**Background**

Home cooks and small food stalls chop chillies, garlic, ginger, herbs and nuts every day. A knife is slow, scatters the bits and leaves chilli on the fingers. They need a hand-cranked chilli cutter that stands on the counter. One hand steadies it while the other turns the crank, and the chopped food collects inside.

**Goals**

- An open top at least 80 mm across takes a handful of food.
- Nothing thicker than 3 mm falls into the collected food.
- A hand force of 20 N on the crank gives at least 40 N at a cutting edge.
- It cuts in both directions of turning, so that a jam can be cleared by turning back.
- It collects at least 300 ml below the cutter.
- It opens by hand for emptying, with no more than 20 N, yet stays together when lifted by its top with 300 g of food inside.
- The first 50 ml of juice stays off the counter.
- The cutter can be reached for cleaning without tools.

**Constraints**

- It fits within 160 mm wide, 130 mm deep and 210 mm high, with the crank in any position.
- The crank's grip stays at least 35 mm above the counter, to leave room for knuckles.
- Mass is at most 360 g.
- It withstands 40 N on the crank when a nut jams, and 50 N pressed down on its top by the steadying hand.
- It is washed in hot water and meets salt, acid and chilli oil. It must not rust or look stained, and whatever touches food must suit food contact.
- Volume is 100,000 a year.
- It is a low-priced product, so cost matters in every piece.

---

## What two hands can give

The cook has 20 N for chillies and 40 N for a jammed nut. The other hand presses down with up to 50 N. Bits must be sized by an opening they fall through, since time in a bowl does not limit their thickness. The cutter therefore sits between the food and the collector.

| Choice | Alternative | Why it loses |
|---|---|---|
| Rotating blades through a slotted comb | Pressing food through a grid | A 50 mm square grid at 3 mm spacing has about 1,600 mm of edge; 50 N gives 0.03 N/mm |
| Crank directly on the blade shaft | 2:1 speed-up gears | They halve the tip force from 48 to 24 N |
| 50 mm crank radius | 58 mm, the most that 130 mm depth allows with a 14 mm grip | The grip comes down to 33 mm above the counter |
| Steel walls of 0.4 mm | 0.6 mm | Adds about 82 g (52,000 mm² × 0.2 mm × 7.9 g/cm³), giving 412 g |
| Steel walls | Moulded PP walls | Chilli oil stains PP, and these are the largest surfaces on show |

## Stacking it into 200 mm

The collector's floor is 14 mm above the counter. Then come 63 mm of collector, 42 mm of blade sweep, 71 mm of hopper and rim, and 10 mm of lid. The body is 80 mm square with cut corners, so its inside area of about 6,165 mm² gives 389 ml below the blade tips.

A deep-drawn body would need no joint at its foot, but 95 mm of depth at 80 mm width takes more than one draw. I fold a tube instead and stand it in a moulded base. The base is a closed cup 10 mm deep, which holds 62 ml of juice.

## Catching food without making a drum

Twelve blades stand 4 mm apart. Each is a two-pointed rhombus sweeping 41.7 mm. With every point in line, twelve would strike together. With a much finer stagger, the rotor becomes a drum on which thick food rides uncut. I use four rows, 90° apart, so six blades enter one side of the comb together.

The shaft slot lies at 45° across the blade. Turning every second blade over gives the four rows from one part.

The comb's slots are 2.1 mm wide, leaving 0.75 mm on each side of a 0.6 mm blade. The blade's nearest edge is 8.55 mm from the axis and the comb's trough 8.2 mm, so a blade never leaves its slot.

## Driving the blades from a plain rod

Crank and shaft are one 5 mm rod, pressed to 9.8 × 2 mm where it drives. The section stays at 19.6 mm², so the metal only spreads. At 40 N the torque is 2 N·m. Shear in the flat is 2,000 / (0.29 × 9.8 × 2²) = 176 MPa, equivalent to 305 MPa in tension. Cold-drawn 304 has a proof stress of 500 MPa.

Acetal pieces on the flat make round 13 mm journals, running in the collar at the far cheek, the near cheek and the skirt. A nut jammed at a blade's tip takes 2,000/20.9 = 96 N, and one caught halfway in takes 192 N. If the skirt and far bearings then carry everything, the skirt sees 40 × 102.5/65 + 192 × 49.5/65 = 209 N. On 13 × 2.5 mm that is 6.4 MPa, about a fifth of the 30 MPa or so at which PP yields.

Threading 25 loose blades and spacers inside a 51.5 mm throat would be slow. Each spacer therefore has two pegs that pass a blade and press into the next spacer. The stack goes in as one cartridge.

## Opening straight up

The shaft crosses the body's wall, so the wall has an open slot and the head must lift straight out. That rules out a twist lock. Four bumps on the collar catch 0.35 mm under the body's hemmed mouth, and the thin steel wall is the spring. A skirt 21 mm deep guides the head.

The bumps' holding flanks lean 11° from the pull. At 25° the head would let go at about 16 N, but anywhere from 9 to 30 N with scatter (estimates). At a friction of 0.25, which adds 14°, the gentler flanks need tan 25°/tan 39° = 0.58 of that: about 9 N, and 5 to 17 N with scatter.

## Keeping fingers out

An open hopper lets fingers reach the blades, so a loose lid lies on the rim and the steadying palm holds it down. Its raised crown, 60 mm wide, is also its handle. The lid is narrower than the rim, so a hand round the top lifts the cutter and not the lid. Under 50 N the 1.4 mm plate bends over the 21 mm between crown and rim: 50/220 × 21/(1.4²/6) = 15 MPa, about half of what PP bears before it yields.

## Pieces and processes

| Piece | Material | Process and what it asks |
|---|---|---|
| Base, rim, lid | PP, red | Injection moulding: cored walls, beads and pips shallow enough to strip |
| Collar | PP, red | Injection moulding with four slides for bearings, bumps and lugs |
| Body, hopper | 304 mirror sheet, 0.4 mm | Progressive die and spot welding: straight folds and a lap |
| Comb | 301 spring strip, 0.8 mm | Progressive die: slots wider than the strip is thick |
| Blades (12) | 420 strip, 0.6 mm | Blank, harden, grind bevels, passivate |
| Crank | 304 cold-drawn rod | Press flat, bend, polish; stake at assembly |
| Spacers (12), end spacer, bush, sleeve | Acetal | Injection moulding: no parting line across a journal |
| Grip, grip cap | PP | Injection moulding: sloping snap flanks |
| Retaining ring | Stainless | Bought, push-on, for a plain 5 mm shaft |

Red mouldings are chosen because chilli colour shows least on them.

## Building it from the inside out

1. Slide the grip onto the crank, push on the ring, press in the cap, and slide the sleeve along the flat.
2. Seat the hopper in the collar and fold its four tabs under.
3. Press the blades and spacers into a cartridge and gauge its length.
4. Hold it in the throat, push the shaft through, add the bush and stake the flat behind it.
5. Snap on the comb and the rim.
6. Press the body into the base, then the head into the body, and lay the lid on the rim.

## Check against the brief

None of the changes called for below is in the model that follows yet; all hold up its release and must share the 30 g left.

| Target | Verdict |
|---|---|
| Opening 80 mm | Met: 95 mm at its narrowest, inside the rim, with the lid off |
| Bits at most 3 mm thick | Met: slots are 2.1 mm wide |
| 40 N at the edge | Not shown: 20 × 50/20.9 = 48 N without friction, but about 43 N if the skirt bearing carries 68 N at a friction of 0.25 (68 × 0.25 × 6.5 = 110 N·mm lost). That is 7% to spare on an assumed friction, so the force must be measured; if it falls short, the blades must be shorter |
| Cuts both ways | Met: all four blade edges are bevelled, and there is no ratchet |
| 300 ml | Met: about 375 ml below the comb's ears, the lowest part of the head |
| Opens at 20 N | Not shown, and still to be tested: the tightest catch is estimated to let go at about 17 N and the head weighs 2 N, together 19 N. Closer limits on the bumps and the hem must first narrow the scatter |
| Stays together when lifted | To be tested: the hand holds the head, so the catch carries the collector, 130 g as drawn and up to 160 g with the taller cup, and 300 g of food, at most 0.46 × 9.81 = 4.5 N; the loosest catch is estimated at 5 N. The rim's and the base's snaps must hold in the same test |
| 50 ml of juice | Missed in use: 62 ml for juice alone; chopped food lying in the cup leaves less room, and may take only 62 − 50 = 12 ml. The cup's wall must rise, to a height found by test |
| Cleaning without tools | Not shown: head, lid and comb are drawn to come off by hand, while the base stays on the body and the rotor stays in and is brushed. The pinch that unclips the comb must be worked out, and tested with the thicker comb: half again the thickness makes it 1.5³ = 3.4 times as stiff to unclip |
| 160 × 130 × 210 mm | Met: 145 × 114 × 200 mm |
| Grip 35 mm above counter | Met: 98 − 50 − 7 = 41 mm |
| 360 g | Met as drawn: about 330 g; to be weighed again with the thicker comb and rod and the taller cup |
| 40 N and 50 N loads | Missed on paper for the comb, and still to be tested: with a nut at a blade's tip, estimates reach 445 MPa in the flat and 970 MPa in three comb bars; a nut caught halfway in doubles the force, bends the bars (about 1,940 MPa) and may bend the flat. Comb strip, rod and flat must be thicker, worked out for 192 N; the comb then unclips harder. Under 50 N the lid's 15 MPa holds for a load spread round the crown; a palm at one side is still to be worked out |
| Washing, staining, food contact | To be tested, above all salt and acid on the 420 blades and in the welded laps; suppliers must declare each material fit for food |
| Low price | Not costed: the processes suit 100,000 a year, but pieces, tools and assembly must be priced at that volume |

These weak spots all stay open, and the buyer has yet to be asked about the halved peppers and the missing feet:

- The base has no feet. A 20 N push at the top of the crank's circle tips with 20 × 148 = 2,960 N·mm, against about 160 N·mm from the cutter's weight. The other hand must hold it sideways as well as down, against a jammed nut with (40 × 148 − 160)/190 = 30 N at the rim. Whether the base then slides on a wet counter is to be tested; if it does, it needs rubber feet.
- Juice above the 10 mm cup can seep through the joint and the lap.
- Peppers thicker than about 25 mm must be halved first.
- The hopper has no pusher, and the crank still turns with the lid off, when fingers can reach the blades. A hinge would not change that, nor would a warning on the box. Lifting the lid must lock the crank, or a guard must keep fingers out; neither is drawn.

design.py (build123d, millimetres) builds the pieces and their assembly, and ends with product, the parts list, where each made piece names the folder of its shop programs. Its other words: bodies: what moves as one, the first standing still; joins: how the copies of a body hold; joints: a tree, each at 0 in the pose drawn; holds_by: the pair that keeps a setting, or hand, or load; flexible: thin and springy; stops: copies that meet at the end of a range; order: each copy with the way it comes from, and how far; show: about six seconds of the product at work; set: formed after fitting; comes_out: pulls right out; bends: pressed aside as the other moves; yearly: how many are made in a year; spec: the ratings, loads, sizes and flows of such a product; tolerances: datums, sizes and fits that matter, by piece.

FILE: design.py
"""Hand-cranked chilli cutter: twelve staggered blades chop through a slotted comb into a steel body."""
from math import cos, hypot, radians, sin, sqrt, tan

from build123d import *


# Base, body, collar, hopper and rim are squares with cut corners: a width across flats, and the leg of the corner cut.
WALL, DRAFT, ROUND = 2, 0.5, 3  # mouldings: wall, least draft, radius of the upright corners
SHEET, FOLD = 0.4, 1.5  # mirror sheet: thickness, inside radius
LAP, LAP_GAP, LAP_SHORT = 7, 0.05, 5.5  # spot-welded lap inside the back wall

BASE, BASE_CUT, BASE_SIDE, BASE_H = 100, 9, 12, 24
BASE_TOP, BASE_LIP = 84, 1.5
FLOOR, FLOOR_T, POCKET_WALL, CORE_TOP = 14, 1.6, 1.8, 18.5  # collector floor, and the coring round it
RIB, RIB_H, RIB_PITCH = 1, 5, 28  # ribs under the floor
PUSH_FIT, POCKET_MOUTH = 0.05, 0.4  # the base is a closed cup that narrows onto the body's foot
DIMPLE, DIMPLE_H, DIMPLE_Y, DIMPLE_Z, PIP = 3, 0.5, 10, 6, 0.35  # eight dimples in the foot snap over pips in the cup
PLAY = 0.25  # between a folded shell and a moulding

BODY, BODY_CUT, BODY_H = 80, 7.5, 95
SLOT, SLOT_MOUTH, AXIS_DOWN = 10, 2, 11  # shaft slot; the shaft lies this far under the body's top edge
HEM, HEM_T = 4, 1.6  # the mouth is hemmed inward
HEM_BACK, HEM_GAP, HEM_RELIEF = 1.6, 22, 1  # the hem stops short of the folds and of the slot

COLLAR, COLLAR_CUT, STEPS, RISER, TREAD = 82, 8, 4, 2.5, 2
SKIRT, SKIRT_T, LEAD, LEAD_H = 21, 1.9, 1, 3  # too deep to tilt out of the body; its foot is tapered
EAR_GAP, ARCH = 50, 19.5  # openings in the skirt, for the comb and for the bush
DETENT, DETENT_W, DETENT_Y, DETENT_RAMP = 0.35, 5, 14, 11  # four bumps spring the body's wall out and catch under its hem
SEAT, THROAT, THROAT_Z = 6, 51.5, 3  # hopper seat and throat
CHEEK, APRON = 2.5, 10  # the throat's wall, and how far it hangs at the sides
BOSS, BOSS_W, TONGUE = 1, 20, 25  # pads that lengthen the three bearings; the tongue's closes the slot
LUG, LUG_X, LUG_DOWN, LUG_H = 0.8, 18, 2.5, 2.2  # lugs that carry the comb
LUG_W, LUG_FREE = 8.4, 7.6  # the far pair sets the comb endwise and the near pair is narrower

HOPPER_LOW, HOPPER_TOP, HOPPER_H = 63.5, 102, 73
CUT_LOW, CUT_TOP = 6, 12
TAB_W, TAB_Y, TAB_FOOT = 11, 17, 3  # four tabs folded under the collar
TAB_KINK, TAB_SLOT = 0.6, 1.1  # each is set upright, and its slot lies behind it, out of the food's way
LIP, LIP_W, LIP_ROOT = 1.2, 11, 0.8  # lips turned out at the four top corners

RIM, RIM_H, RIM_BELLY = 108, 7, 1.5
GROOVE, CATCH = 5, 0.5  # the rim's groove, and the bead that snaps under the hopper's lips
STRIP_OFF = 40  # the flank by which a bead leaves its mould, from the pull
LID, LID_T, LID_H = 104, 1.4, 10  # narrower than the rim, so that a hand round the top lifts the cutter and not the lid
LID_DEEP, LID_PLAY = 3, 0.5  # a low wall under the lid keeps it in the rim
CROWN, CROWN_CUT, CROWN_LEAN = 60, 7, 5  # the palm's rest and the lid's handle

ROD, THROW, ARM_X, ARM_LEAN = 5, 50, 54.5, 2
BEND, CRANK_POSE = 8, 16
FLAT_W, FLAT_T, FLAT_R = 9.8, 2, 0.3  # the rod is pressed flat where it drives the blades
SHAFT_END, FLAT_END, RUN_OUT, ROD_END, POINT = -35, 33, 6, 81.5, 0.3
STAKE_W, STAKE_H = 6, 0.7  # a lug staked up from each face closes the stack

GRIP_X, GRIP_L, GRIP_SMALL, GRIP_D = 60.5, 29, 11.5, 14
NECK, NECK_L, GRIP_NOSE = 10.5, 2.5, 2.5
CAP, CAP_H = 13, 1.5
RECESS, RECESS_L, GRIP_PLAY = 11.2, 12, 0.4  # the recess clears the ring by more than the bore's play, so the grip runs on the rod
FLUTES, FLUTE, FLUTE_L = 6, 2, 11  # core the grip round its bore
MOUTH, MOUTH_L = 8.2, 3  # the grip's bore flares over the crank's bend
SPIGOT_L, BEAD, BEAD_DOWN = 4, 0.25, 2  # the cap's spigot and its snap bead
RING, RING_T, RING_H, RING_TEETH, RING_BITE = 10, 0.25, 0.8, 6, 0.08  # push-on retaining ring for a plain 5 mm shaft

BLADES, PITCH, BLADE_T = 12, 4, 0.6
BLADE_L, BLADE_W, BLADE_R = 45, 18.5, 1  # a rhombus so wide that it never leaves its slot in the comb
BEVEL, EDGE_LAND = 20, 0.05
BORE_ANGLE = 45  # every second blade goes on turned over, so food drops between four rows of points
SPACER, JOURNAL, CORING = 15, 13, 7
PEG, PEG_AT, PEG_L, PEG_LEAD = 3, 4.3, 2.6, 0.3  # two pegs on each spacer pass the blade and press into the next spacer
PEG_FIT, PEG_PLAY, SOCKET_L = 0.08, 0.2, 2.2  # tight in the socket and free in the blade, which the flat alone drives
END_L = 2.4  # a thinner spacer without pegs shuts the last blade in
FLANGE, FLANGE_T, SLEEVE_L = 16, 2, 14.1
PUNCHED_PLAY, MOULDED_PLAY, SPREAD_PLAY = 0.15, 0.2, 0.3  # in keyed bores: on the flat's thickness, and on its width
RUN_PLAY, FLOAT = 0.3, 0.1  # in bearings, and endwise each way
COMB_T, COMB_SLOT, COMB_SLOPE, COMB_BEND = 0.8, 2.1, 18, 3.2
EAR_W, EAR_L, EAR_OUT, EAR_RELIEF = 14, 34, 9, 1.5  # pinching the two ears spreads the comb off its lugs for washing
ON_Z = (Align.CENTER, Align.CENTER, Align.MIN)


def taper(height, angle=DRAFT):
    return height * tan(radians(angle))


COLLAR_Z = FLOOR + BODY_H
AXIS_Z = COLLAR_Z - AXIS_DOWN
RIM_Z = COLLAR_Z + SEAT + HOPPER_H - GROOVE
FLARE = (HOPPER_TOP - HOPPER_LOW) / 2 / HOPPER_H
CORNER_FLARE = (2 * FLARE - (CUT_TOP - CUT_LOW) / HOPPER_H) / sqrt(2)
TAB_L = WALL + SHEET + TAB_FOOT
TAB_X = HOPPER_LOW / 2 - SHEET * hypot(1, FLARE) - FLARE * TAB_KINK  # a tab's inner face
SKIRT_W = BODY - 2 * (HEM_T + PLAY)
THROAT_OUT = THROAT + 2 * CHEEK
BLADE_X = [(i - (BLADES - 1) / 2) * PITCH for i in range(BLADES)]
SWEEP = BLADE_L - 2 * BLADE_R * (hypot(1, BLADE_L / BLADE_W) - 1)
SLEEVE_X, STACK_X = BLADE_X[-1] + BLADE_T / 2 + END_L, BLADE_X[0] + BLADE_T / 2 - PITCH  # the stack's two ends
SPACER_L, BUSH_L = PITCH - BLADE_T, FLANGE_T + BOSS + CHEEK + FLOAT
COMB_W, TROUGH, COMB_TOP = THROAT - 0.6, SPACER / 2 + 0.7, AXIS_DOWN - 0.2
SLOT_RUN = sqrt((SWEEP / 2 + 1.5) ** 2 - TROUGH**2)  # along each slope of the comb
COMB_WINDOW = (LUG_W + 2 * FLOAT, AXIS_DOWN - LUG_DOWN - LUG_H - 0.3, LUG_H + 0.3)  # width, lower edge, height
EAR_ROOT = COMB_TOP - COMB_BEND - 2 * COMB_T
ELBOW_X = ARM_X + taper(THROW, ARM_LEAN)


def octagon(z, width, cut, radius=ROUND):
    with BuildSketch(Plane.XY.offset(z)) as outline:
        Rectangle(width, width)
        chamfer(outline.vertices(), cut)
        fillet(outline.vertices(), radius)
    return outline.sketch


def parallel(z, width, to_width, to_cut, radius=ROUND):
    """An octagon whose eight sides are equally far from those of another."""
    return octagon(z, width, to_cut + (width - to_width) * (1 - sqrt(0.5)), radius)


def round_body(z, width, radius=ROUND):
    return parallel(z, width, BODY, BODY_CUT, radius)


def hopper_at(height):
    """Width and corner cut of the hopper's outside."""
    return HOPPER_LOW + 2 * FLARE * height, CUT_LOW + (CUT_TOP - CUT_LOW) * height / HOPPER_H


def round_hopper(z, height, gap):
    width, cut = hopper_at(height)
    return parallel(z, width + 2 * gap, width, cut, max(FOLD + SHEET + gap, 0.8))


def wedge(*rows):
    """A bump, lug or pad on the +x side, through rectangles (z, x0, x1, width)."""
    with BuildPart() as solid:
        for z, x0, x1, width in rows:
            with BuildSketch(Plane.XY.offset(z)), Locations(((x0 + x1) / 2, 0)):
                Rectangle(x1 - x0, width)
        loft(ruled=True)
    return solid.part


def strip(plane, points, radii, thickness):
    """The section of bent sheet. The points run along its outside, turning left; the radii are inside the bends."""
    points = [Vector(p) for p in points]
    left = [Vector(0, 0, 1).cross(b - a).normalized() for a, b in zip(points, points[1:])]
    inside = [p + (m + n) * thickness / (1 + m.dot(n)) for p, m, n in zip(points, left[:1] + left, left + left[-1:])]
    with BuildSketch(plane) as section:
        with BuildLine():
            FilletPolyline(*points, radius=[r + thickness for r in radii])
            FilletPolyline(*inside, radius=radii)
            Line(points[0], inside[0])
            Line(points[-1], inside[-1])
        make_face()
    return section.sketch


def shell_corners(width, cut):
    """Round a folded shell, from the end of the lap to the free edge of the back wall that covers it."""
    a, b, step = width / 2, width / 2 - cut, SHEET + LAP_GAP
    return [(-b + LAP, a - step), (-b - step, a - step), (-a, b), (-a, -b), (-b, -a), (b, -a), (a, -b), (a, b), (b, a), (-b, a)]


def shell_section(z, width, cut, thickness):
    return strip(Plane.XY.offset(z), shell_corners(width, cut), [FOLD] * 8, thickness)


def lap_notch(z, width, cut):
    """The lap stops short of a shell's top edge, so that one thickness meets the moulding there."""
    x, y = cut - width / 2, width / 2 - SHEET - LAP_GAP / 2
    with BuildSketch(Plane.XY.offset(z)) as notch:
        Polygon((x - 1.8, y), (x + 0.2, y - 2), (x + LAP + 1, y - 2), (x + LAP + 1, y), align=None)
    return notch.sketch


def flat_bore(play):
    with BuildSketch() as bore:
        RectangleRounded(FLAT_W + SPREAD_PLAY, FLAT_T + play, FLAT_R)
    return bore.sketch


def dimples(x, radius, height):
    """Eight cones of 45 degrees round the body's foot, pointing inward from x."""
    with BuildPart() as pair:
        with Locations(Plane.YZ.offset(x).reverse()), GridLocations(2 * DIMPLE_Y, 0, 2, 1):
            Cone(radius + height, radius, height, align=ON_Z)
    return [place * pair.part for place in PolarLocations(0, 4)]


def base_hollow():
    """The room under plinth and floor."""
    inner, pocket, under = BASE - 2 * WALL, BODY + 2 * POCKET_WALL, FLOOR - FLOOR_T
    with BuildPart() as hollow:
        loft([parallel(0, inner, BASE, BASE_CUT), parallel(BASE_SIDE - 0.7, inner - 0.4, BASE, BASE_CUT), round_body(CORE_TOP, pocket + 2.2)], ruled=True)
        loft([round_body(under, pocket), round_body(CORE_TOP, pocket + 0.2)], mode=Mode.SUBTRACT)
        with BuildSketch(Plane.XY.offset(under)), PolarLocations(RIB_PITCH / 2, 4):
            Rectangle(RIB, pocket - 1)
        extrude(amount=-RIB_H, taper=1, mode=Mode.SUBTRACT)
    return hollow.part


def make_base():
    pips = dimples(BODY / 2 + PLAY, DIMPLE / 2 + DIMPLE_H - PIP - 0.05, PIP + PLAY)
    with BuildPart() as base:
        loft([octagon(0, BASE, BASE_CUT), parallel(BASE_SIDE, BASE - 0.4, BASE, BASE_CUT),
              round_body(BASE_H - BASE_LIP, BASE_TOP), round_body(BASE_H, BASE_TOP - 0.4)], ruled=True)
        fillet(base.edges().filter_by_position(Axis.Z, BASE_SIDE - 0.1, BASE_SIDE + 0.1), 2)
        fillet(base.edges().group_by(Axis.Z)[-1], 0.8)
        loft([round_body(FLOOR, BODY - PUSH_FIT, FOLD + SHEET), round_body(BASE_H, BODY + POCKET_MOUTH, FOLD + SHEET)], mode=Mode.SUBTRACT)
        chamfer(base.faces().sort_by(Axis.Z)[-1].inner_wires()[0].edges(), 0.4)
        add(base_hollow(), mode=Mode.SUBTRACT)
        with Locations((0, 0, FLOOR + DIMPLE_Z)):
            add(pips)
    return base.part


def body_hems():
    corners = [Vector(x, y, BODY_H) for x, y in shell_corners(BODY, BODY_CUT)[1:]]
    with BuildPart() as hems:
        for a, b in zip(corners, corners[1:]):
            with BuildSketch(Plane((a + b) / 2, x_dir=Vector(0, 0, 1).cross(b - a), z_dir=b - a)), Locations((HEM_T / 2, -HEM_T / 2)):
                for width, mode in ((HEM_T, Mode.ADD), (HEM_T - 2 * SHEET, Mode.SUBTRACT)):
                    Circle(width / 2, mode=mode)
                    Rectangle(width, HEM - HEM_T / 2, align=(Align.CENTER, Align.MAX), mode=mode)
            extrude(amount=(b - a).length / 2 - HEM_BACK, both=True)
        with Locations((BODY / 2, 0, BODY_H)):
            Box(3 * HEM_T, HEM_GAP, 3 * HEM, mode=Mode.SUBTRACT)
    return hems.part


def make_body():
    bulges, hollows = (dimples(x, DIMPLE / 2, DIMPLE_H) for x in (BODY / 2 - SHEET, BODY / 2))
    with BuildPart() as body:
        extrude(shell_section(0, BODY, BODY_CUT, SHEET), BODY_H - HEM_RELIEF, dir=(0, 0, 1))
        extrude(lap_notch(BODY_H, BODY, BODY_CUT), LAP_SHORT, dir=(0, 0, -1), mode=Mode.SUBTRACT)
        with BuildSketch(Plane.YZ), Locations((0, BODY_H)):
            SlotCenterToCenter(2 * AXIS_DOWN, SLOT, rotation=90)
        extrude(amount=BODY, mode=Mode.SUBTRACT)
        fillet(body.edges(Select.LAST).filter_by(Axis.X).group_by(Axis.Z)[-1], SLOT_MOUTH)
        add(body_hems())
        with Locations((0, 0, DIMPLE_Z)):
            add(bulges)
            add(hollows, mode=Mode.SUBTRACT)
    return body.part


def collar_throat():
    """A square tube that thins downward; its end walls run on as the cheeks that carry the shaft."""
    y = THROAT / 2
    with BuildPart() as throat:
        with BuildSketch(Plane.XY.offset(THROAT_Z)):
            RectangleRounded(THROAT_OUT, THROAT_OUT, 1 + CHEEK)
            RectangleRounded(THROAT_OUT + 2 * BOSS, BOSS_W, BOSS / 2)
            RectangleRounded(THROAT, THROAT, 1, mode=Mode.SUBTRACT)
        extrude(amount=-SKIRT - THROAT_Z, taper=DRAFT)
        with BuildSketch(Plane.YZ) as side:
            Polygon((0, -SKIRT), (BOSS_W / 2, -SKIRT), (y - 1.3, -APRON - 3), (y - 1.2, -APRON), (y + 0.5, -APRON),
                    (y + 3, 3.5 - APRON), (y + 3, THROAT_Z), (0, THROAT_Z), align=None)
            mirror(about=Plane.YZ)
            fillet(side.vertices().group_by(Axis.Y)[0], 5)
        extrude(amount=THROAT, both=True, mode=Mode.INTERSECT)
    return throat.part


def collar_skirt():
    """Guides and holds the head in the body; it closes the slot and carries the shaft beside the crank."""
    inner, tip, hem = SKIRT_W - 2 * SKIRT_T, SKIRT_W - 2 * taper(SKIRT), BODY / 2 - HEM_T
    root, rise = SKIRT_W / 2 - PLAY, 1 / tan(radians(DETENT_RAMP))
    back, wall = inner / 2 + 0.1, BODY / 2 - SHEET - PLAY
    with BuildPart() as skirt:
        loft([round_body(0, SKIRT_W), round_body(LEAD_H - SKIRT, tip), round_body(-SKIRT, tip - 2 * LEAD)], ruled=True)
        loft([round_body(0, inner, 2), round_body(-SKIRT, inner + 2 * taper(SKIRT), 2)], mode=Mode.SUBTRACT)
        add(wedge((0, back, wall, BOSS_W), (-SKIRT, back + 0.2, wall - 0.2, BOSS_W - 0.4), (-TONGUE, back + 0.3, back + 0.9, JOURNAL)))
        with BuildSketch(Plane.XZ), Locations((0, -SKIRT)):
            Trapezoid(EAR_GAP, SKIRT, 87, align=(Align.CENTER, Align.MIN))
        extrude(amount=BODY, both=True, mode=Mode.SUBTRACT)
        with BuildSketch(Plane.YZ) as arch, Locations((0, -SKIRT)):
            Trapezoid(ARCH, SKIRT - AXIS_DOWN + FLANGE / 2 + 0.5, 87, align=(Align.CENTER, Align.MIN))
            fillet(arch.vertices().group_by(Axis.Y)[-1], FLANGE / 2)
        extrude(amount=-BODY, mode=Mode.SUBTRACT)
        with BuildSketch(Plane.XZ, mode=Mode.PRIVATE) as bump, Locations((hem, -HEM - 0.05)):
            Polygon((root - hem, (hem - root) * rise), (root - hem, -HEM - 1), (DETENT, -DETENT * rise - 0.5), (DETENT, -DETENT * rise), align=None)
        detent = extrude(bump.sketch, DETENT_W / 2, both=True, mode=Mode.PRIVATE)
        with PolarLocations(0, 2), GridLocations(0, 2 * DETENT_Y, 1, 2):
            add(detent)
    return skirt.part


def comb_lugs():
    """Four ramped lugs for the comb's windows, and a stop over each for the top of its leg."""
    x = THROAT_OUT / 2
    with BuildPart() as lugs:
        for at, width in ((-LUG_X, LUG_W), (LUG_X, LUG_FREE)):
            lug = wedge((-LUG_DOWN, x - 0.5, x + LUG, width), (-LUG_DOWN - LUG_H, x - 0.5, x - 0.1, width - 0.2))
            stop = wedge((0, x - 0.5, x + LUG, width), (THROAT_Z, x - 0.5, x + LUG + 0.1, width + 0.2))
            with Locations((at, 0)), PolarLocations(0, 2, 90):
                add([lug, stop])
    return lugs.part


def bearing(way):
    """The bore on the crank's side (1), which narrows inward as the sleeve does, or in the far cheek (-1)."""
    radius, length = (JOURNAL + RUN_PLAY) / 2, BODY / 2 - SLEEVE_X
    slope = taper(1) * (way > 0)
    with BuildPart() as bore:
        with BuildSketch(Plane.XY.offset(-AXIS_DOWN)):
            Polygon((SLEEVE_X, 0), (BODY / 2, 0), (BODY / 2, radius + slope * (length - SLEEVE_L)), (SLEEVE_X, radius - slope * SLEEVE_L), align=None)
        revolve(axis=Axis((0, 0, -AXIS_DOWN), (1, 0, 0)))
    return bore.part.rotate(Axis.Z, 90 - 90 * way)


def make_collar():
    top, roof, inner = STEPS * RISER, SEAT - WALL, SKIRT_W - 2 * SKIRT_T
    with BuildPart() as collar:
        for k in range(STEPS):
            extrude(octagon(k * RISER, COLLAR - 2 * k * TREAD, COLLAR_CUT - k / 2), RISER, taper=3 if k else 1)
            fillet(collar.edges().group_by(Axis.Z)[-1], 1.2)
        loft([round_body(0, inner, 2), round_body(RISER - 0.3, inner - 0.2, 2),
              octagon(roof, HOPPER_LOW + 2 * TAB_FOOT + 1.5, CUT_LOW, 2)], ruled=True, mode=Mode.SUBTRACT)
        # A funnel leads from the hopper's seat to the throat.
        with BuildSketch(Plane.XY.offset(roof + 0.5)):
            RectangleRounded(HOPPER_LOW, HOPPER_LOW, 7)
        extrude(amount=-CHEEK, taper=55)
        loft([octagon(THROAT_Z - 1, THROAT + 1, 1.5, 1), octagon(THROAT_Z, THROAT + 1, 1.5, 1), round_hopper(SEAT, 0, -1)], ruled=True, mode=Mode.SUBTRACT)
        loft([round_hopper(z, z - SEAT, PLAY) for z in (SEAT, top)], mode=Mode.SUBTRACT)
        add([collar_throat(), collar_skirt(), comb_lugs()])
        with Locations((0, 0, roof - 0.5)), GridLocations(2 * (TAB_X - FLOAT) + TAB_SLOT, 2 * TAB_Y, 2, 2):
            Box(TAB_SLOT, TAB_W + 0.8, 2 * WALL, align=ON_Z, mode=Mode.SUBTRACT)
        add([bearing(1), bearing(-1)], mode=Mode.SUBTRACT)
    return collar.part


def make_hopper(folded=True):
    """With folded=False the tabs are straight, as they pass through the collar."""
    x, corner, level = HOPPER_LOW / 2, (HOPPER_TOP - CUT_TOP) / sqrt(2), SHEET * hypot(1, FLARE)
    inside = lambda z: (x - level + FLARE * z, z)
    with BuildPart() as hopper:
        loft([shell_section(z, *hopper_at(z), level) for z in (0, HOPPER_H - LIP_ROOT)], ruled=True)
        loft([lap_notch(z, *hopper_at(z)) for z in (HOPPER_H - LAP_SHORT, HOPPER_H)], mode=Mode.SUBTRACT)
        path = [(corner + LIP, HOPPER_H), (corner - level, HOPPER_H), (corner - level - 2 * CORNER_FLARE, HOPPER_H - 2)]
        lip = extrude(strip(Plane.XZ, path, [SHEET], level / hypot(1, CORNER_FLARE)), LIP_W / 2, both=True, mode=Mode.PRIVATE)
        with PolarLocations(0, 4, 45):
            add(lip)
        path = [inside(1), inside(-TAB_KINK)]
        path += [(TAB_X, -WALL - SHEET), (x + TAB_FOOT, -WALL - SHEET)] if folded else [(TAB_X, -TAB_L)]
        tab = extrude(strip(Plane.XZ, path, [SHEET] * (len(path) - 2), SHEET), TAB_W / 2, both=True, mode=Mode.PRIVATE)
        with PolarLocations(0, 2), GridLocations(0, 2 * TAB_Y, 1, 2):
            add(tab)
    return hopper.part


def make_rim():
    low, rise = HOPPER_H - GROOVE, 1 / tan(radians(STRIP_OFF))
    lip = GROOVE - SHEET - FLOAT  # where the bead's upper flank passes the lips
    wall = ((0, LIP + 0.2), (lip - CATCH * rise, LIP - CATCH), (lip + 0.15 * rise, LIP + 0.15), (GROOVE, LIP + 0.15))
    with BuildPart() as rim:
        loft([parallel(z, width, HOPPER_TOP, CUT_TOP, ROUND + 1) for z, width in ((0, RIM - RIM_BELLY), (RIM_BELLY, RIM), (RIM_H, RIM - 0.3))], ruled=True)
        loft([round_hopper(z, low + rise, -WALL - 0.2) for z, rise in ((0, 2), (RIM_BELLY, 1), (RIM_H, RIM_H - 1))], ruled=True, mode=Mode.SUBTRACT)
        fillet(rim.edges().group_by(Axis.Z)[-1], 1.8)
        with BuildPart(mode=Mode.SUBTRACT):  # the groove: a bead with two sloping flanks outside, and a wall against the hopper inside
            loft([round_hopper(z, HOPPER_H, gap) for z, gap in wall], ruled=True)
            loft([round_hopper(z, low + z, -SHEET - PLAY) for z in (0, GROOVE)], mode=Mode.SUBTRACT)
    return rim.part

def make_lid():
    """Lies loose on the rim; the steadying palm holds it down and so keeps fingers from the blades."""
    foot, gap = HOPPER_H - GROOVE + RIM_H - 1 - LID_DEEP, -WALL - 0.2 - LID_PLAY
    crown = lambda z, wall: parallel(z, CROWN - 2 * (wall + taper(z, CROWN_LEAN)), CROWN, CROWN_CUT)
    with BuildPart() as lid:
        extrude(parallel(0, LID, HOPPER_TOP, CUT_TOP, ROUND + 1), LID_T, taper=1)
        loft([crown(0, 0), crown(LID_H, 0)], ruled=True)
        fillet(lid.edges().group_by(Axis.Z)[-1], 1.2)
        loft([round_hopper(-z, foot, gap - taper(z)) for z in (0, LID_DEEP)], ruled=True)
        loft([round_hopper(-z, foot, gap - LID_T + taper(z)) for z in (0, LID_DEEP)], ruled=True, mode=Mode.SUBTRACT)
        loft([crown(0, LID_T), crown(LID_H - LID_T, LID_T)], ruled=True, mode=Mode.SUBTRACT)
    return lid.part


def comb_corners():
    """The comb's outside, about the shaft: down one leg, under the spacers and up the other."""
    y, apex = THROAT_OUT / 2 + COMB_T, -(TROUGH + COMB_T) / cos(radians(COMB_SLOPE))
    knee = apex + taper(y, COMB_SLOPE)
    return [(-y, COMB_TOP), (-y, knee), (0, apex), (y, knee), (y, COMB_TOP)]


def comb_ear():
    """Turns outward from the top of a leg and hangs down past the blades."""
    y = THROAT_OUT / 2
    path = [(y + EAR_OUT, COMB_TOP - EAR_L), (y + EAR_OUT, COMB_TOP), (y, COMB_TOP), (y, EAR_ROOT)]
    with BuildPart() as ear:
        extrude(strip(Plane.YZ, path, [COMB_BEND] * 2, COMB_T), EAR_W / 2, both=True)
        fillet(ear.edges().filter_by(Axis.Y).group_by(Axis.Z)[0], EAR_W / 3)
    return ear.part

def make_comb():
    width, z, height = COMB_WINDOW
    with BuildPart() as comb:
        extrude(strip(Plane.YZ, comb_corners(), [COMB_BEND, TROUGH, COMB_BEND], COMB_T), COMB_W / 2, both=True)
        for tilt in (COMB_SLOPE, -COMB_SLOPE):
            with BuildSketch(Plane.XY.rotated((tilt, 0, 0))), GridLocations(PITCH, 0, BLADES, 1):
                SlotOverall(2 * SLOT_RUN, COMB_SLOT, rotation=90)
            slots = extrude(amount=-SPACER, mode=Mode.PRIVATE)
            add(split(slots, Plane.XZ, Keep.BOTTOM if tilt > 0 else Keep.TOP, mode=Mode.PRIVATE), mode=Mode.SUBTRACT)
        with Locations((0, 0, z)), GridLocations(2 * LUG_X, THROAT_OUT, 2, 2):
            Box(width, 3, height, align=ON_Z, mode=Mode.SUBTRACT)
        with Locations((0, 0, EAR_ROOT)):
            Box(EAR_W + 2 * EAR_RELIEF, BODY, AXIS_DOWN, align=ON_Z, mode=Mode.SUBTRACT)
        with PolarLocations(0, 2):
            add(comb_ear())
    return comb.part


def blade_edges():
    """The four cutting edges, each with the metal on its left."""
    corners = [Vector(BLADE_L / 2, 0), Vector(0, BLADE_W / 2), Vector(-BLADE_L / 2, 0), Vector(0, -BLADE_W / 2)]
    return list(zip(corners, corners[1:] + corners[:1]))


def make_blade():
    with BuildPart() as blade:
        with BuildSketch() as outline:
            Polygon(*(a for a, b in blade_edges()), align=None)
            fillet(outline.vertices(), BLADE_R)
            add(flat_bore(PUNCHED_PLAY), rotation=BORE_ANGLE, mode=Mode.SUBTRACT)
            with PolarLocations(PEG_AT, 2, BORE_ANGLE + 90):
                Circle((PEG + PEG_PLAY) / 2, mode=Mode.SUBTRACT)
        extrude(amount=BLADE_T)
        for a, b in blade_edges():
            edge = Plane(a + Vector(0, 0, EDGE_LAND), x_dir=b - a, z_dir=(0, 0, 1))
            split(bisect_by=Plane(edge * Rot(BEVEL, 0, 0)), keep=Keep.BOTTOM)
    return blade.part


def socket_disc(length, depth):
    """Keyed on the flat, with two sockets for the pegs of the spacer before it."""
    with BuildPart() as disc:
        Cone(SPACER / 2, SPACER / 2 - taper(length, 1), length, align=ON_Z)
        extrude(flat_bore(MOULDED_PLAY), length, mode=Mode.SUBTRACT)
        with PolarLocations(PEG_AT, 2, 90):
            Cylinder((PEG - PEG_FIT) / 2, depth, align=ON_Z, mode=Mode.SUBTRACT)
    return disc.part


def make_spacer():
    with BuildPart() as spacer:
        add(socket_disc(SPACER_L, SOCKET_L))
        with Locations((0, 0, SPACER_L)), PolarLocations(PEG_AT, 2, 90):
            Cylinder(PEG / 2, PEG_L, align=ON_Z)
        chamfer(spacer.edges().group_by(Axis.Z)[-1], PEG_LEAD)
    return spacer.part


def make_end_spacer():
    return socket_disc(END_L, END_L)


def make_bush():
    """Turns with the shaft. The far cheek, between its flange and the first spacer, sets the rotor endwise."""
    journal = BUSH_L - FLANGE_T
    with BuildPart() as bush:
        Cylinder(JOURNAL / 2, BUSH_L, align=ON_Z)
        chamfer(bush.edges().group_by(Axis.Z)[0], 0.3)
        with Locations((0, 0, journal)):
            Cone(FLANGE / 2, FLANGE / 2 - taper(FLANGE_T, 2), FLANGE_T, align=ON_Z)
        Cone(CORING / 2, CORING / 2 - taper(journal, 1), journal, align=ON_Z, mode=Mode.SUBTRACT)
        extrude(flat_bore(MOULDED_PLAY), BUSH_L, mode=Mode.SUBTRACT)
    return bush.part


def make_sleeve():
    """Turns with the shaft in the near cheek and the skirt. Its mouth rides up the flat's run-out, which keeps
    the stack closed and gives when hot water swells the spacers."""
    seat = FLAT_END - SLEEVE_X
    mouth = FLAT_T + (ROD - FLAT_T) * (SLEEVE_L - seat) / RUN_OUT
    with BuildPart() as sleeve:
        Cone(JOURNAL / 2 - taper(SLEEVE_L), JOURNAL / 2, SLEEVE_L, align=ON_Z)
        chamfer(sleeve.edges().group_by(Axis.Z)[0], 0.3)
        for z, height, radius in ((seat, FLAT_T, FLAT_R), (SLEEVE_L, mouth, mouth / 2 - 0.1)):
            with BuildSketch(Plane.XY.offset(z)):
                RectangleRounded(FLAT_W, height, radius)
        loft(mode=Mode.SUBTRACT)
        Cone(CORING / 2, CORING / 2 - taper(seat, 1), seat + 1, align=ON_Z, mode=Mode.SUBTRACT)
        for amount in (SLEEVE_L, -SLEEVE_L):
            extrude(Pos(0, 0, seat + 1) * flat_bore(PUNCHED_PLAY), amount, taper=-DRAFT - 0.1, mode=Mode.SUBTRACT)
    return sleeve.part


def make_crank(staked=True):
    """Shaft along x, arm down. With staked=False the flat's end is still plain."""
    x, face = STACK_X - BUSH_L, FLAT_T / 2
    with BuildPart() as crank:
        with BuildLine() as path:
            FilletPolyline((FLAT_END + RUN_OUT, 0, 0), (ARM_X, 0, 0), (ELBOW_X, 0, -THROW), (ROD_END, 0, -THROW), radius=BEND)
        with BuildSketch(Plane.YZ.offset(FLAT_END + RUN_OUT)):
            Circle(ROD / 2)
        sweep(path=path.line)
        chamfer(crank.edges().group_by(Axis.X)[-1], POINT)
        for at, width, height, radius in ((SHAFT_END, FLAT_W - 2 * POINT, FLAT_T - 2 * POINT, FLAT_R), (SHAFT_END + POINT, FLAT_W, FLAT_T, FLAT_R),
                                          (FLAT_END, FLAT_W, FLAT_T, FLAT_R), (FLAT_END + RUN_OUT, ROD - 0.02, ROD - 0.02, ROD / 2 - 0.05)):
            with BuildSketch(Plane.YZ.offset(at)):
                RectangleRounded(width, height, radius)
        loft(ruled=True)
        if staked:
            for end, peak, mode in (((x, face), (x, face + STAKE_H), Mode.ADD), ((x - 3, face), (x - 1.2, face - STAKE_H / 2), Mode.SUBTRACT)):
                with BuildSketch(Plane.XZ):
                    Polygon((x - 1, face), end, peak, align=None)
                    mirror(about=Plane.XZ)
                extrude(amount=STAKE_W / 2, both=True, mode=mode)
    return crank.part


def snap_bead(z):
    """The bead of the cap and its groove in the grip: the holding flank, the crest and the lead-in."""
    r = RECESS / 2
    return [(r, z + BEAD / tan(radians(STRIP_OFF))), (r + BEAD, z), (r, z - 4 * BEAD)]


def make_grip():
    bore, r, floor = (ROD + RUN_PLAY) / 2, RECESS / 2, GRIP_L - RECESS_L
    shoulder, belly = (GRIP_SMALL / 2, NECK_L + 0.7), (GRIP_D / 2, GRIP_L - GRIP_NOSE)
    with BuildPart() as grip:
        with BuildSketch(Plane.XZ) as section:
            with BuildLine():
                Polyline(belly, (CAP / 2, GRIP_L), (r + 0.3, GRIP_L), (r, GRIP_L - 0.6), *snap_bead(GRIP_L - BEAD_DOWN), (r - taper(RECESS_L), floor),
                         (bore + taper(floor), floor), (bore, MOUTH_L), (MOUTH / 2, 0), (NECK / 2, 0), (NECK / 2 + 0.1, NECK_L), shoulder)
                SagittaArc(shoulder, belly, -0.2)
            make_face()
            fillet(section.vertices().group_by(Axis.Y)[0].sort_by(Axis.X)[-1], 0.6)
        revolve(axis=Axis.Z)
        with Locations((0, 0, floor - FLUTE_L)), PolarLocations(bore + FLUTE / 4, FLUTES):
            Cone(FLUTE / 2 - taper(FLUTE_L, 1), FLUTE / 2, FLUTE_L, align=ON_Z, mode=Mode.SUBTRACT)
    return grip.part


def make_grip_cap():
    r = RECESS / 2
    with BuildPart() as cap:
        with BuildSketch(Plane.XZ) as section:
            Polygon((0, 0), (0, CAP_H), (CAP / 2, CAP_H), (CAP / 2, 0), (r, 0), *snap_bead(-BEAD_DOWN), (r - 0.3, -SPIGOT_L), (r - 1.1, -SPIGOT_L), (r - 1.2, 0), align=None)
            fillet(section.vertices().group_by(Axis.Y)[-1].sort_by(Axis.X)[-1], 1)
            fillet(section.vertices().sort_by_distance((r - 1.2, 0))[0], 0.5)
        revolve(axis=Axis.Z)
    return cap.part


def make_retaining_ring():
    """Its dished teeth slide onto the rod and bite when they are pulled back."""
    r, root = (ROD - RING_BITE) / 2, RING / 2 - 1
    with BuildPart() as ring:
        with BuildSketch(Plane.XZ):
            Polygon((RING / 2, 0), (RING / 2, RING_T), (root, RING_T), (r, RING_H), (r, RING_H - RING_T), (root, 0), align=None)
        revolve(axis=Axis.Z)
        with PolarLocations(r, RING_TEETH):
            Box(2 * (root - r) - 0.2, 0.8, 3 * RING_H, mode=Mode.SUBTRACT)
    return ring.part


ROTOR = Location((0, 0, AXIS_Z), (CRANK_POSE, 0, 0))
HANDLE = ROTOR * Pos(0, 0, -THROW)


def along(x, way=1):
    return Plane((x, 0, 0), x_dir=(0, 1, 0), z_dir=(way, 0, 0)).location


if __name__ == "__main__":
    blade, spacer = Rot(0, 0, -BORE_ANGLE) * Pos(0, 0, -BLADE_T / 2) * make_blade(), make_spacer()
    assembly = Compound(children=[
        Location() * make_base(),  # Base-1
        Pos(0, 0, FLOOR) * make_body(),  # Body-1
        Pos(0, 0, COLLAR_Z) * make_collar(),  # Collar-1
        Pos(0, 0, COLLAR_Z + SEAT) * make_hopper(),  # Hopper-1
        Pos(0, 0, RIM_Z) * make_rim(),  # Rim-1
        Pos(0, 0, RIM_Z + RIM_H) * make_lid(),  # Lid-1
        Pos(0, 0, AXIS_Z) * make_comb(),  # Comb-1
        ROTOR * make_crank(),  # Crank-1
        *[ROTOR * along(x, (-1) ** i) * blade for i, x in enumerate(BLADE_X)],  # Blade
        *[ROTOR * along(STACK_X + i * PITCH) * spacer for i in range(BLADES)],  # Spacer
        ROTOR * along(SLEEVE_X - END_L) * make_end_spacer(),  # End spacer-1
        ROTOR * along(STACK_X, -1) * make_bush(),  # Bush-1
        ROTOR * along(SLEEVE_X) * make_sleeve(),  # Sleeve-1
        HANDLE * along(GRIP_X) * make_grip(),  # Grip-1
        HANDLE * along(GRIP_X + GRIP_L - RECESS_L + GRIP_PLAY) * make_retaining_ring(),  # Retaining ring-1
        HANDLE * along(GRIP_X + GRIP_L) * make_grip_cap(),  # Grip cap-1
    ])

RED, MIRROR = "#ee1c28 plastic", "mirror polished stainless steel"
STACK = [f"{piece}-{i + 1}" for i in range(BLADES) for piece in ("Spacer", "Blade")] + ["End spacer-1"]
SPACERS = STACK[::2]
PEG_BAND = [-0.035, 0.035]
SOCKETS = [{"at": [0, y, SOCKET_L / 2], "size": PEG_BAND} for y in (-PEG_AT, PEG_AT)]
PEGS = [{"at": [PEG / 2, y, SPACER_L + PEG_L / 2], "size": PEG_BAND} for y in (-PEG_AT, PEG_AT)]
GRIP_AT = [GRIP_X + GRIP_L / 2, THROW * sin(radians(CRANK_POSE)), AXIS_Z - THROW * cos(radians(CRANK_POSE))]
HAND, STEADY = 40, 50  # newtons at the grip when nuts are chopped, and from the hand that holds the lid down

product = {
    "name": "Hand-cranked chilli cutter",
    "yearly": 100000,
    "pieces": {
        "Base": {"folder": "base", "material": "PP", "finish": RED},
        "Body": {"folder": "body", "material": "stainless steel 304", "finish": MIRROR, "flexible": True},  # its thin wall is the spring of both catches
        "Collar": {"folder": "collar", "material": "PP", "finish": RED},
        "Hopper": {"folder": "hopper", "material": "stainless steel 304", "finish": MIRROR, "set": True},
        "Rim": {"folder": "rim", "material": "PP", "finish": RED},
        "Lid": {"folder": "lid", "material": "PP", "finish": RED},
        "Comb": {"folder": "comb", "material": "stainless spring steel 301", "finish": "stainless steel"},
        # Cold-drawn 304 with a proof stress of 500 MPa, and more in the pressed flat; not the annealed grade
        "Crank": {"folder": "crank", "material": "stainless steel 304", "finish": MIRROR, "set": True},
        "Blade": {"folder": "blade", "material": "stainless steel 420", "finish": "stainless steel"},
        "Spacer": {"folder": "spacer", "material": "acetal (POM)", "finish": "black plastic"},
        "End spacer": {"folder": "end_spacer", "material": "acetal (POM)", "finish": "black plastic"},
        "Bush": {"folder": "bush", "material": "acetal (POM)", "finish": "black plastic"},
        "Sleeve": {"folder": "sleeve", "material": "acetal (POM)", "finish": RED},
        "Grip": {"folder": "grip", "material": "PP", "finish": "black plastic"},
        "Grip cap": {"folder": "grip_cap", "material": "PP", "finish": RED},
        "Retaining ring": {"bought": "push-on retaining ring for a 5 mm shaft, 10 x 0.25, stainless", "material": "stainless spring steel 301",
                           "finish": "stainless steel", "grams": 0.1, "flexible": True},
    },
    "bodies": {
        "collector": ["Base-1", "Body-1"],
        "head": ["Collar-1", "Hopper-1", "Rim-1", "Comb-1"],
        "rotor": ["Crank-1", "Bush-1", "Sleeve-1", "Retaining ring-1", *STACK],
        "grip": ["Grip-1", "Grip cap-1"],
        "lid": ["Lid-1"],
    },
    "joins": [["Body-1", "Base-1", "snap"], ["Rim-1", "Hopper-1", "snap"], ["Comb-1", "Collar-1", "snap"], ["Grip cap-1", "Grip-1", "snap"],
              ["Retaining ring-1", "Crank-1", "press"], ["Crank-1", "Bush-1", "stake"],
              *[[pegs, sockets, "press"] for pegs, sockets in zip(SPACERS, SPACERS[1:])],
              ["Hopper-1", "Collar-1", "stake"]],  # its edge stands on the seat, and four tabs are folded under the collar, not peened
    "joints": [
        # The head clicks in under the hem and comes off with a straight pull; pried at the crank, its deep skirt jams.
        {"name": "lift", "type": "slide", "on": "collector", "moves": "head", "at": [0, 0, COLLAR_Z], "axis": [0, 0, 1], "range": [0, 40],
         "comes_out": True, "holds_by": ["Collar-1", "Body-1"]},
        {"name": "crank", "type": "hinge", "on": "head", "moves": "rotor", "at": [0, 0, AXIS_Z], "axis": [1, 0, 0], "holds_by": "hand"},
        {"name": "grip", "type": "hinge", "on": "rotor", "moves": "grip", "at": GRIP_AT, "axis": [1, 0, 0]},
        {"name": "lid", "type": "slide", "on": "head", "moves": "lid", "at": [0, 0, RIM_Z + RIM_H], "axis": [0, 0, 1], "range": [0, 30],
         "comes_out": True, "holds_by": "hand"},
    ],
    "bends": [["Body-1", "Collar-1"]],
    "stops": [{"joint": "lift", "at": 0, "between": ["Collar-1", "Body-1"]},
              {"joint": "lid", "at": 0, "between": ["Lid-1", "Rim-1"]}],
    "order": [
        {"put": ["Base-1"]},
        {"put": ["Body-1"], "from": [0, 0, 1], "travel": 15},
        {"group": "crank", "steps": [
            {"put": ["Crank-1"]},
            {"put": ["Grip-1"], "from": [1, 0, 0], "travel": 30},
            {"put": ["Retaining ring-1"], "from": [1, 0, 0], "travel": 15},
            {"put": ["Grip cap-1"], "from": [1, 0, 0], "travel": 10},
            {"put": ["Sleeve-1"], "from": [-1, 0, 0], "travel": 80}]},
        # Each spacer is pressed home over a blade. The stack is gauged to 0.3 mm either way, and goes in as one piece with its bores in line.
        {"group": "stack", "steps": [{"put": STACK[:1]}, *[{"put": [copy], "from": [1, 0, 0], "travel": 50} for copy in STACK[1:]]]},
        {"group": "head", "steps": [
            {"put": ["Collar-1"]},
            {"put": ["Hopper-1"], "from": [0, 0, 1], "travel": 15},
            {"put": ["@stack"], "from": [0, 0, -1], "travel": 45},
            {"put": ["@crank"], "from": [1, 0, 0], "travel": 85},
            {"put": ["Bush-1"], "from": [-1, 0, 0], "travel": 20},
            {"put": ["Comb-1"], "from": [0, 0, -1], "travel": 40},
            {"put": ["Rim-1"], "from": [0, 0, 1], "travel": 10}]},
        {"put": ["@head"], "from": [0, 0, 1], "travel": 70},
        {"put": ["Lid-1"], "from": [0, 0, 1], "travel": 10},
    ],
    "show": [{"move": {"lid": 30}, "seconds": 0.6},
             {"move": {"lid": 0}, "seconds": 0.6},
             {"move": {"crank": 1080, "grip": -1080}, "seconds": 3, "steady": True},
             {"move": {"lift": 40}, "seconds": 0.8},
             {"move": {"crank": 1440, "grip": -1440}, "seconds": 1.5, "steady": True},
             {"move": {"lift": 0}, "seconds": 0.8}],
    # Twelve spacers add up, so their length is held closely; pegs and sockets are held so that every pair grips.
    "tolerances": {"Spacer": {"datums": [[0, SPACER / 2 - 1, 0]], "features": [{"at": [0, SPACER / 2 - 1, SPACER_L], "place": 0.05}, *PEGS, *SOCKETS]},
                   "End spacer": {"datums": [[0, SPACER / 2 - 1, 0]], "features": SOCKETS}},
    "spec": {"size": [None, RIM, RIM_Z + RIM_H + LID_H], "grams": 330,
             "loads": [{"joint": "crank", "newtons": HAND},
                       {"on": "Lid-1", "newtons": STEADY, "way": [0, 0, -1]}]},
}
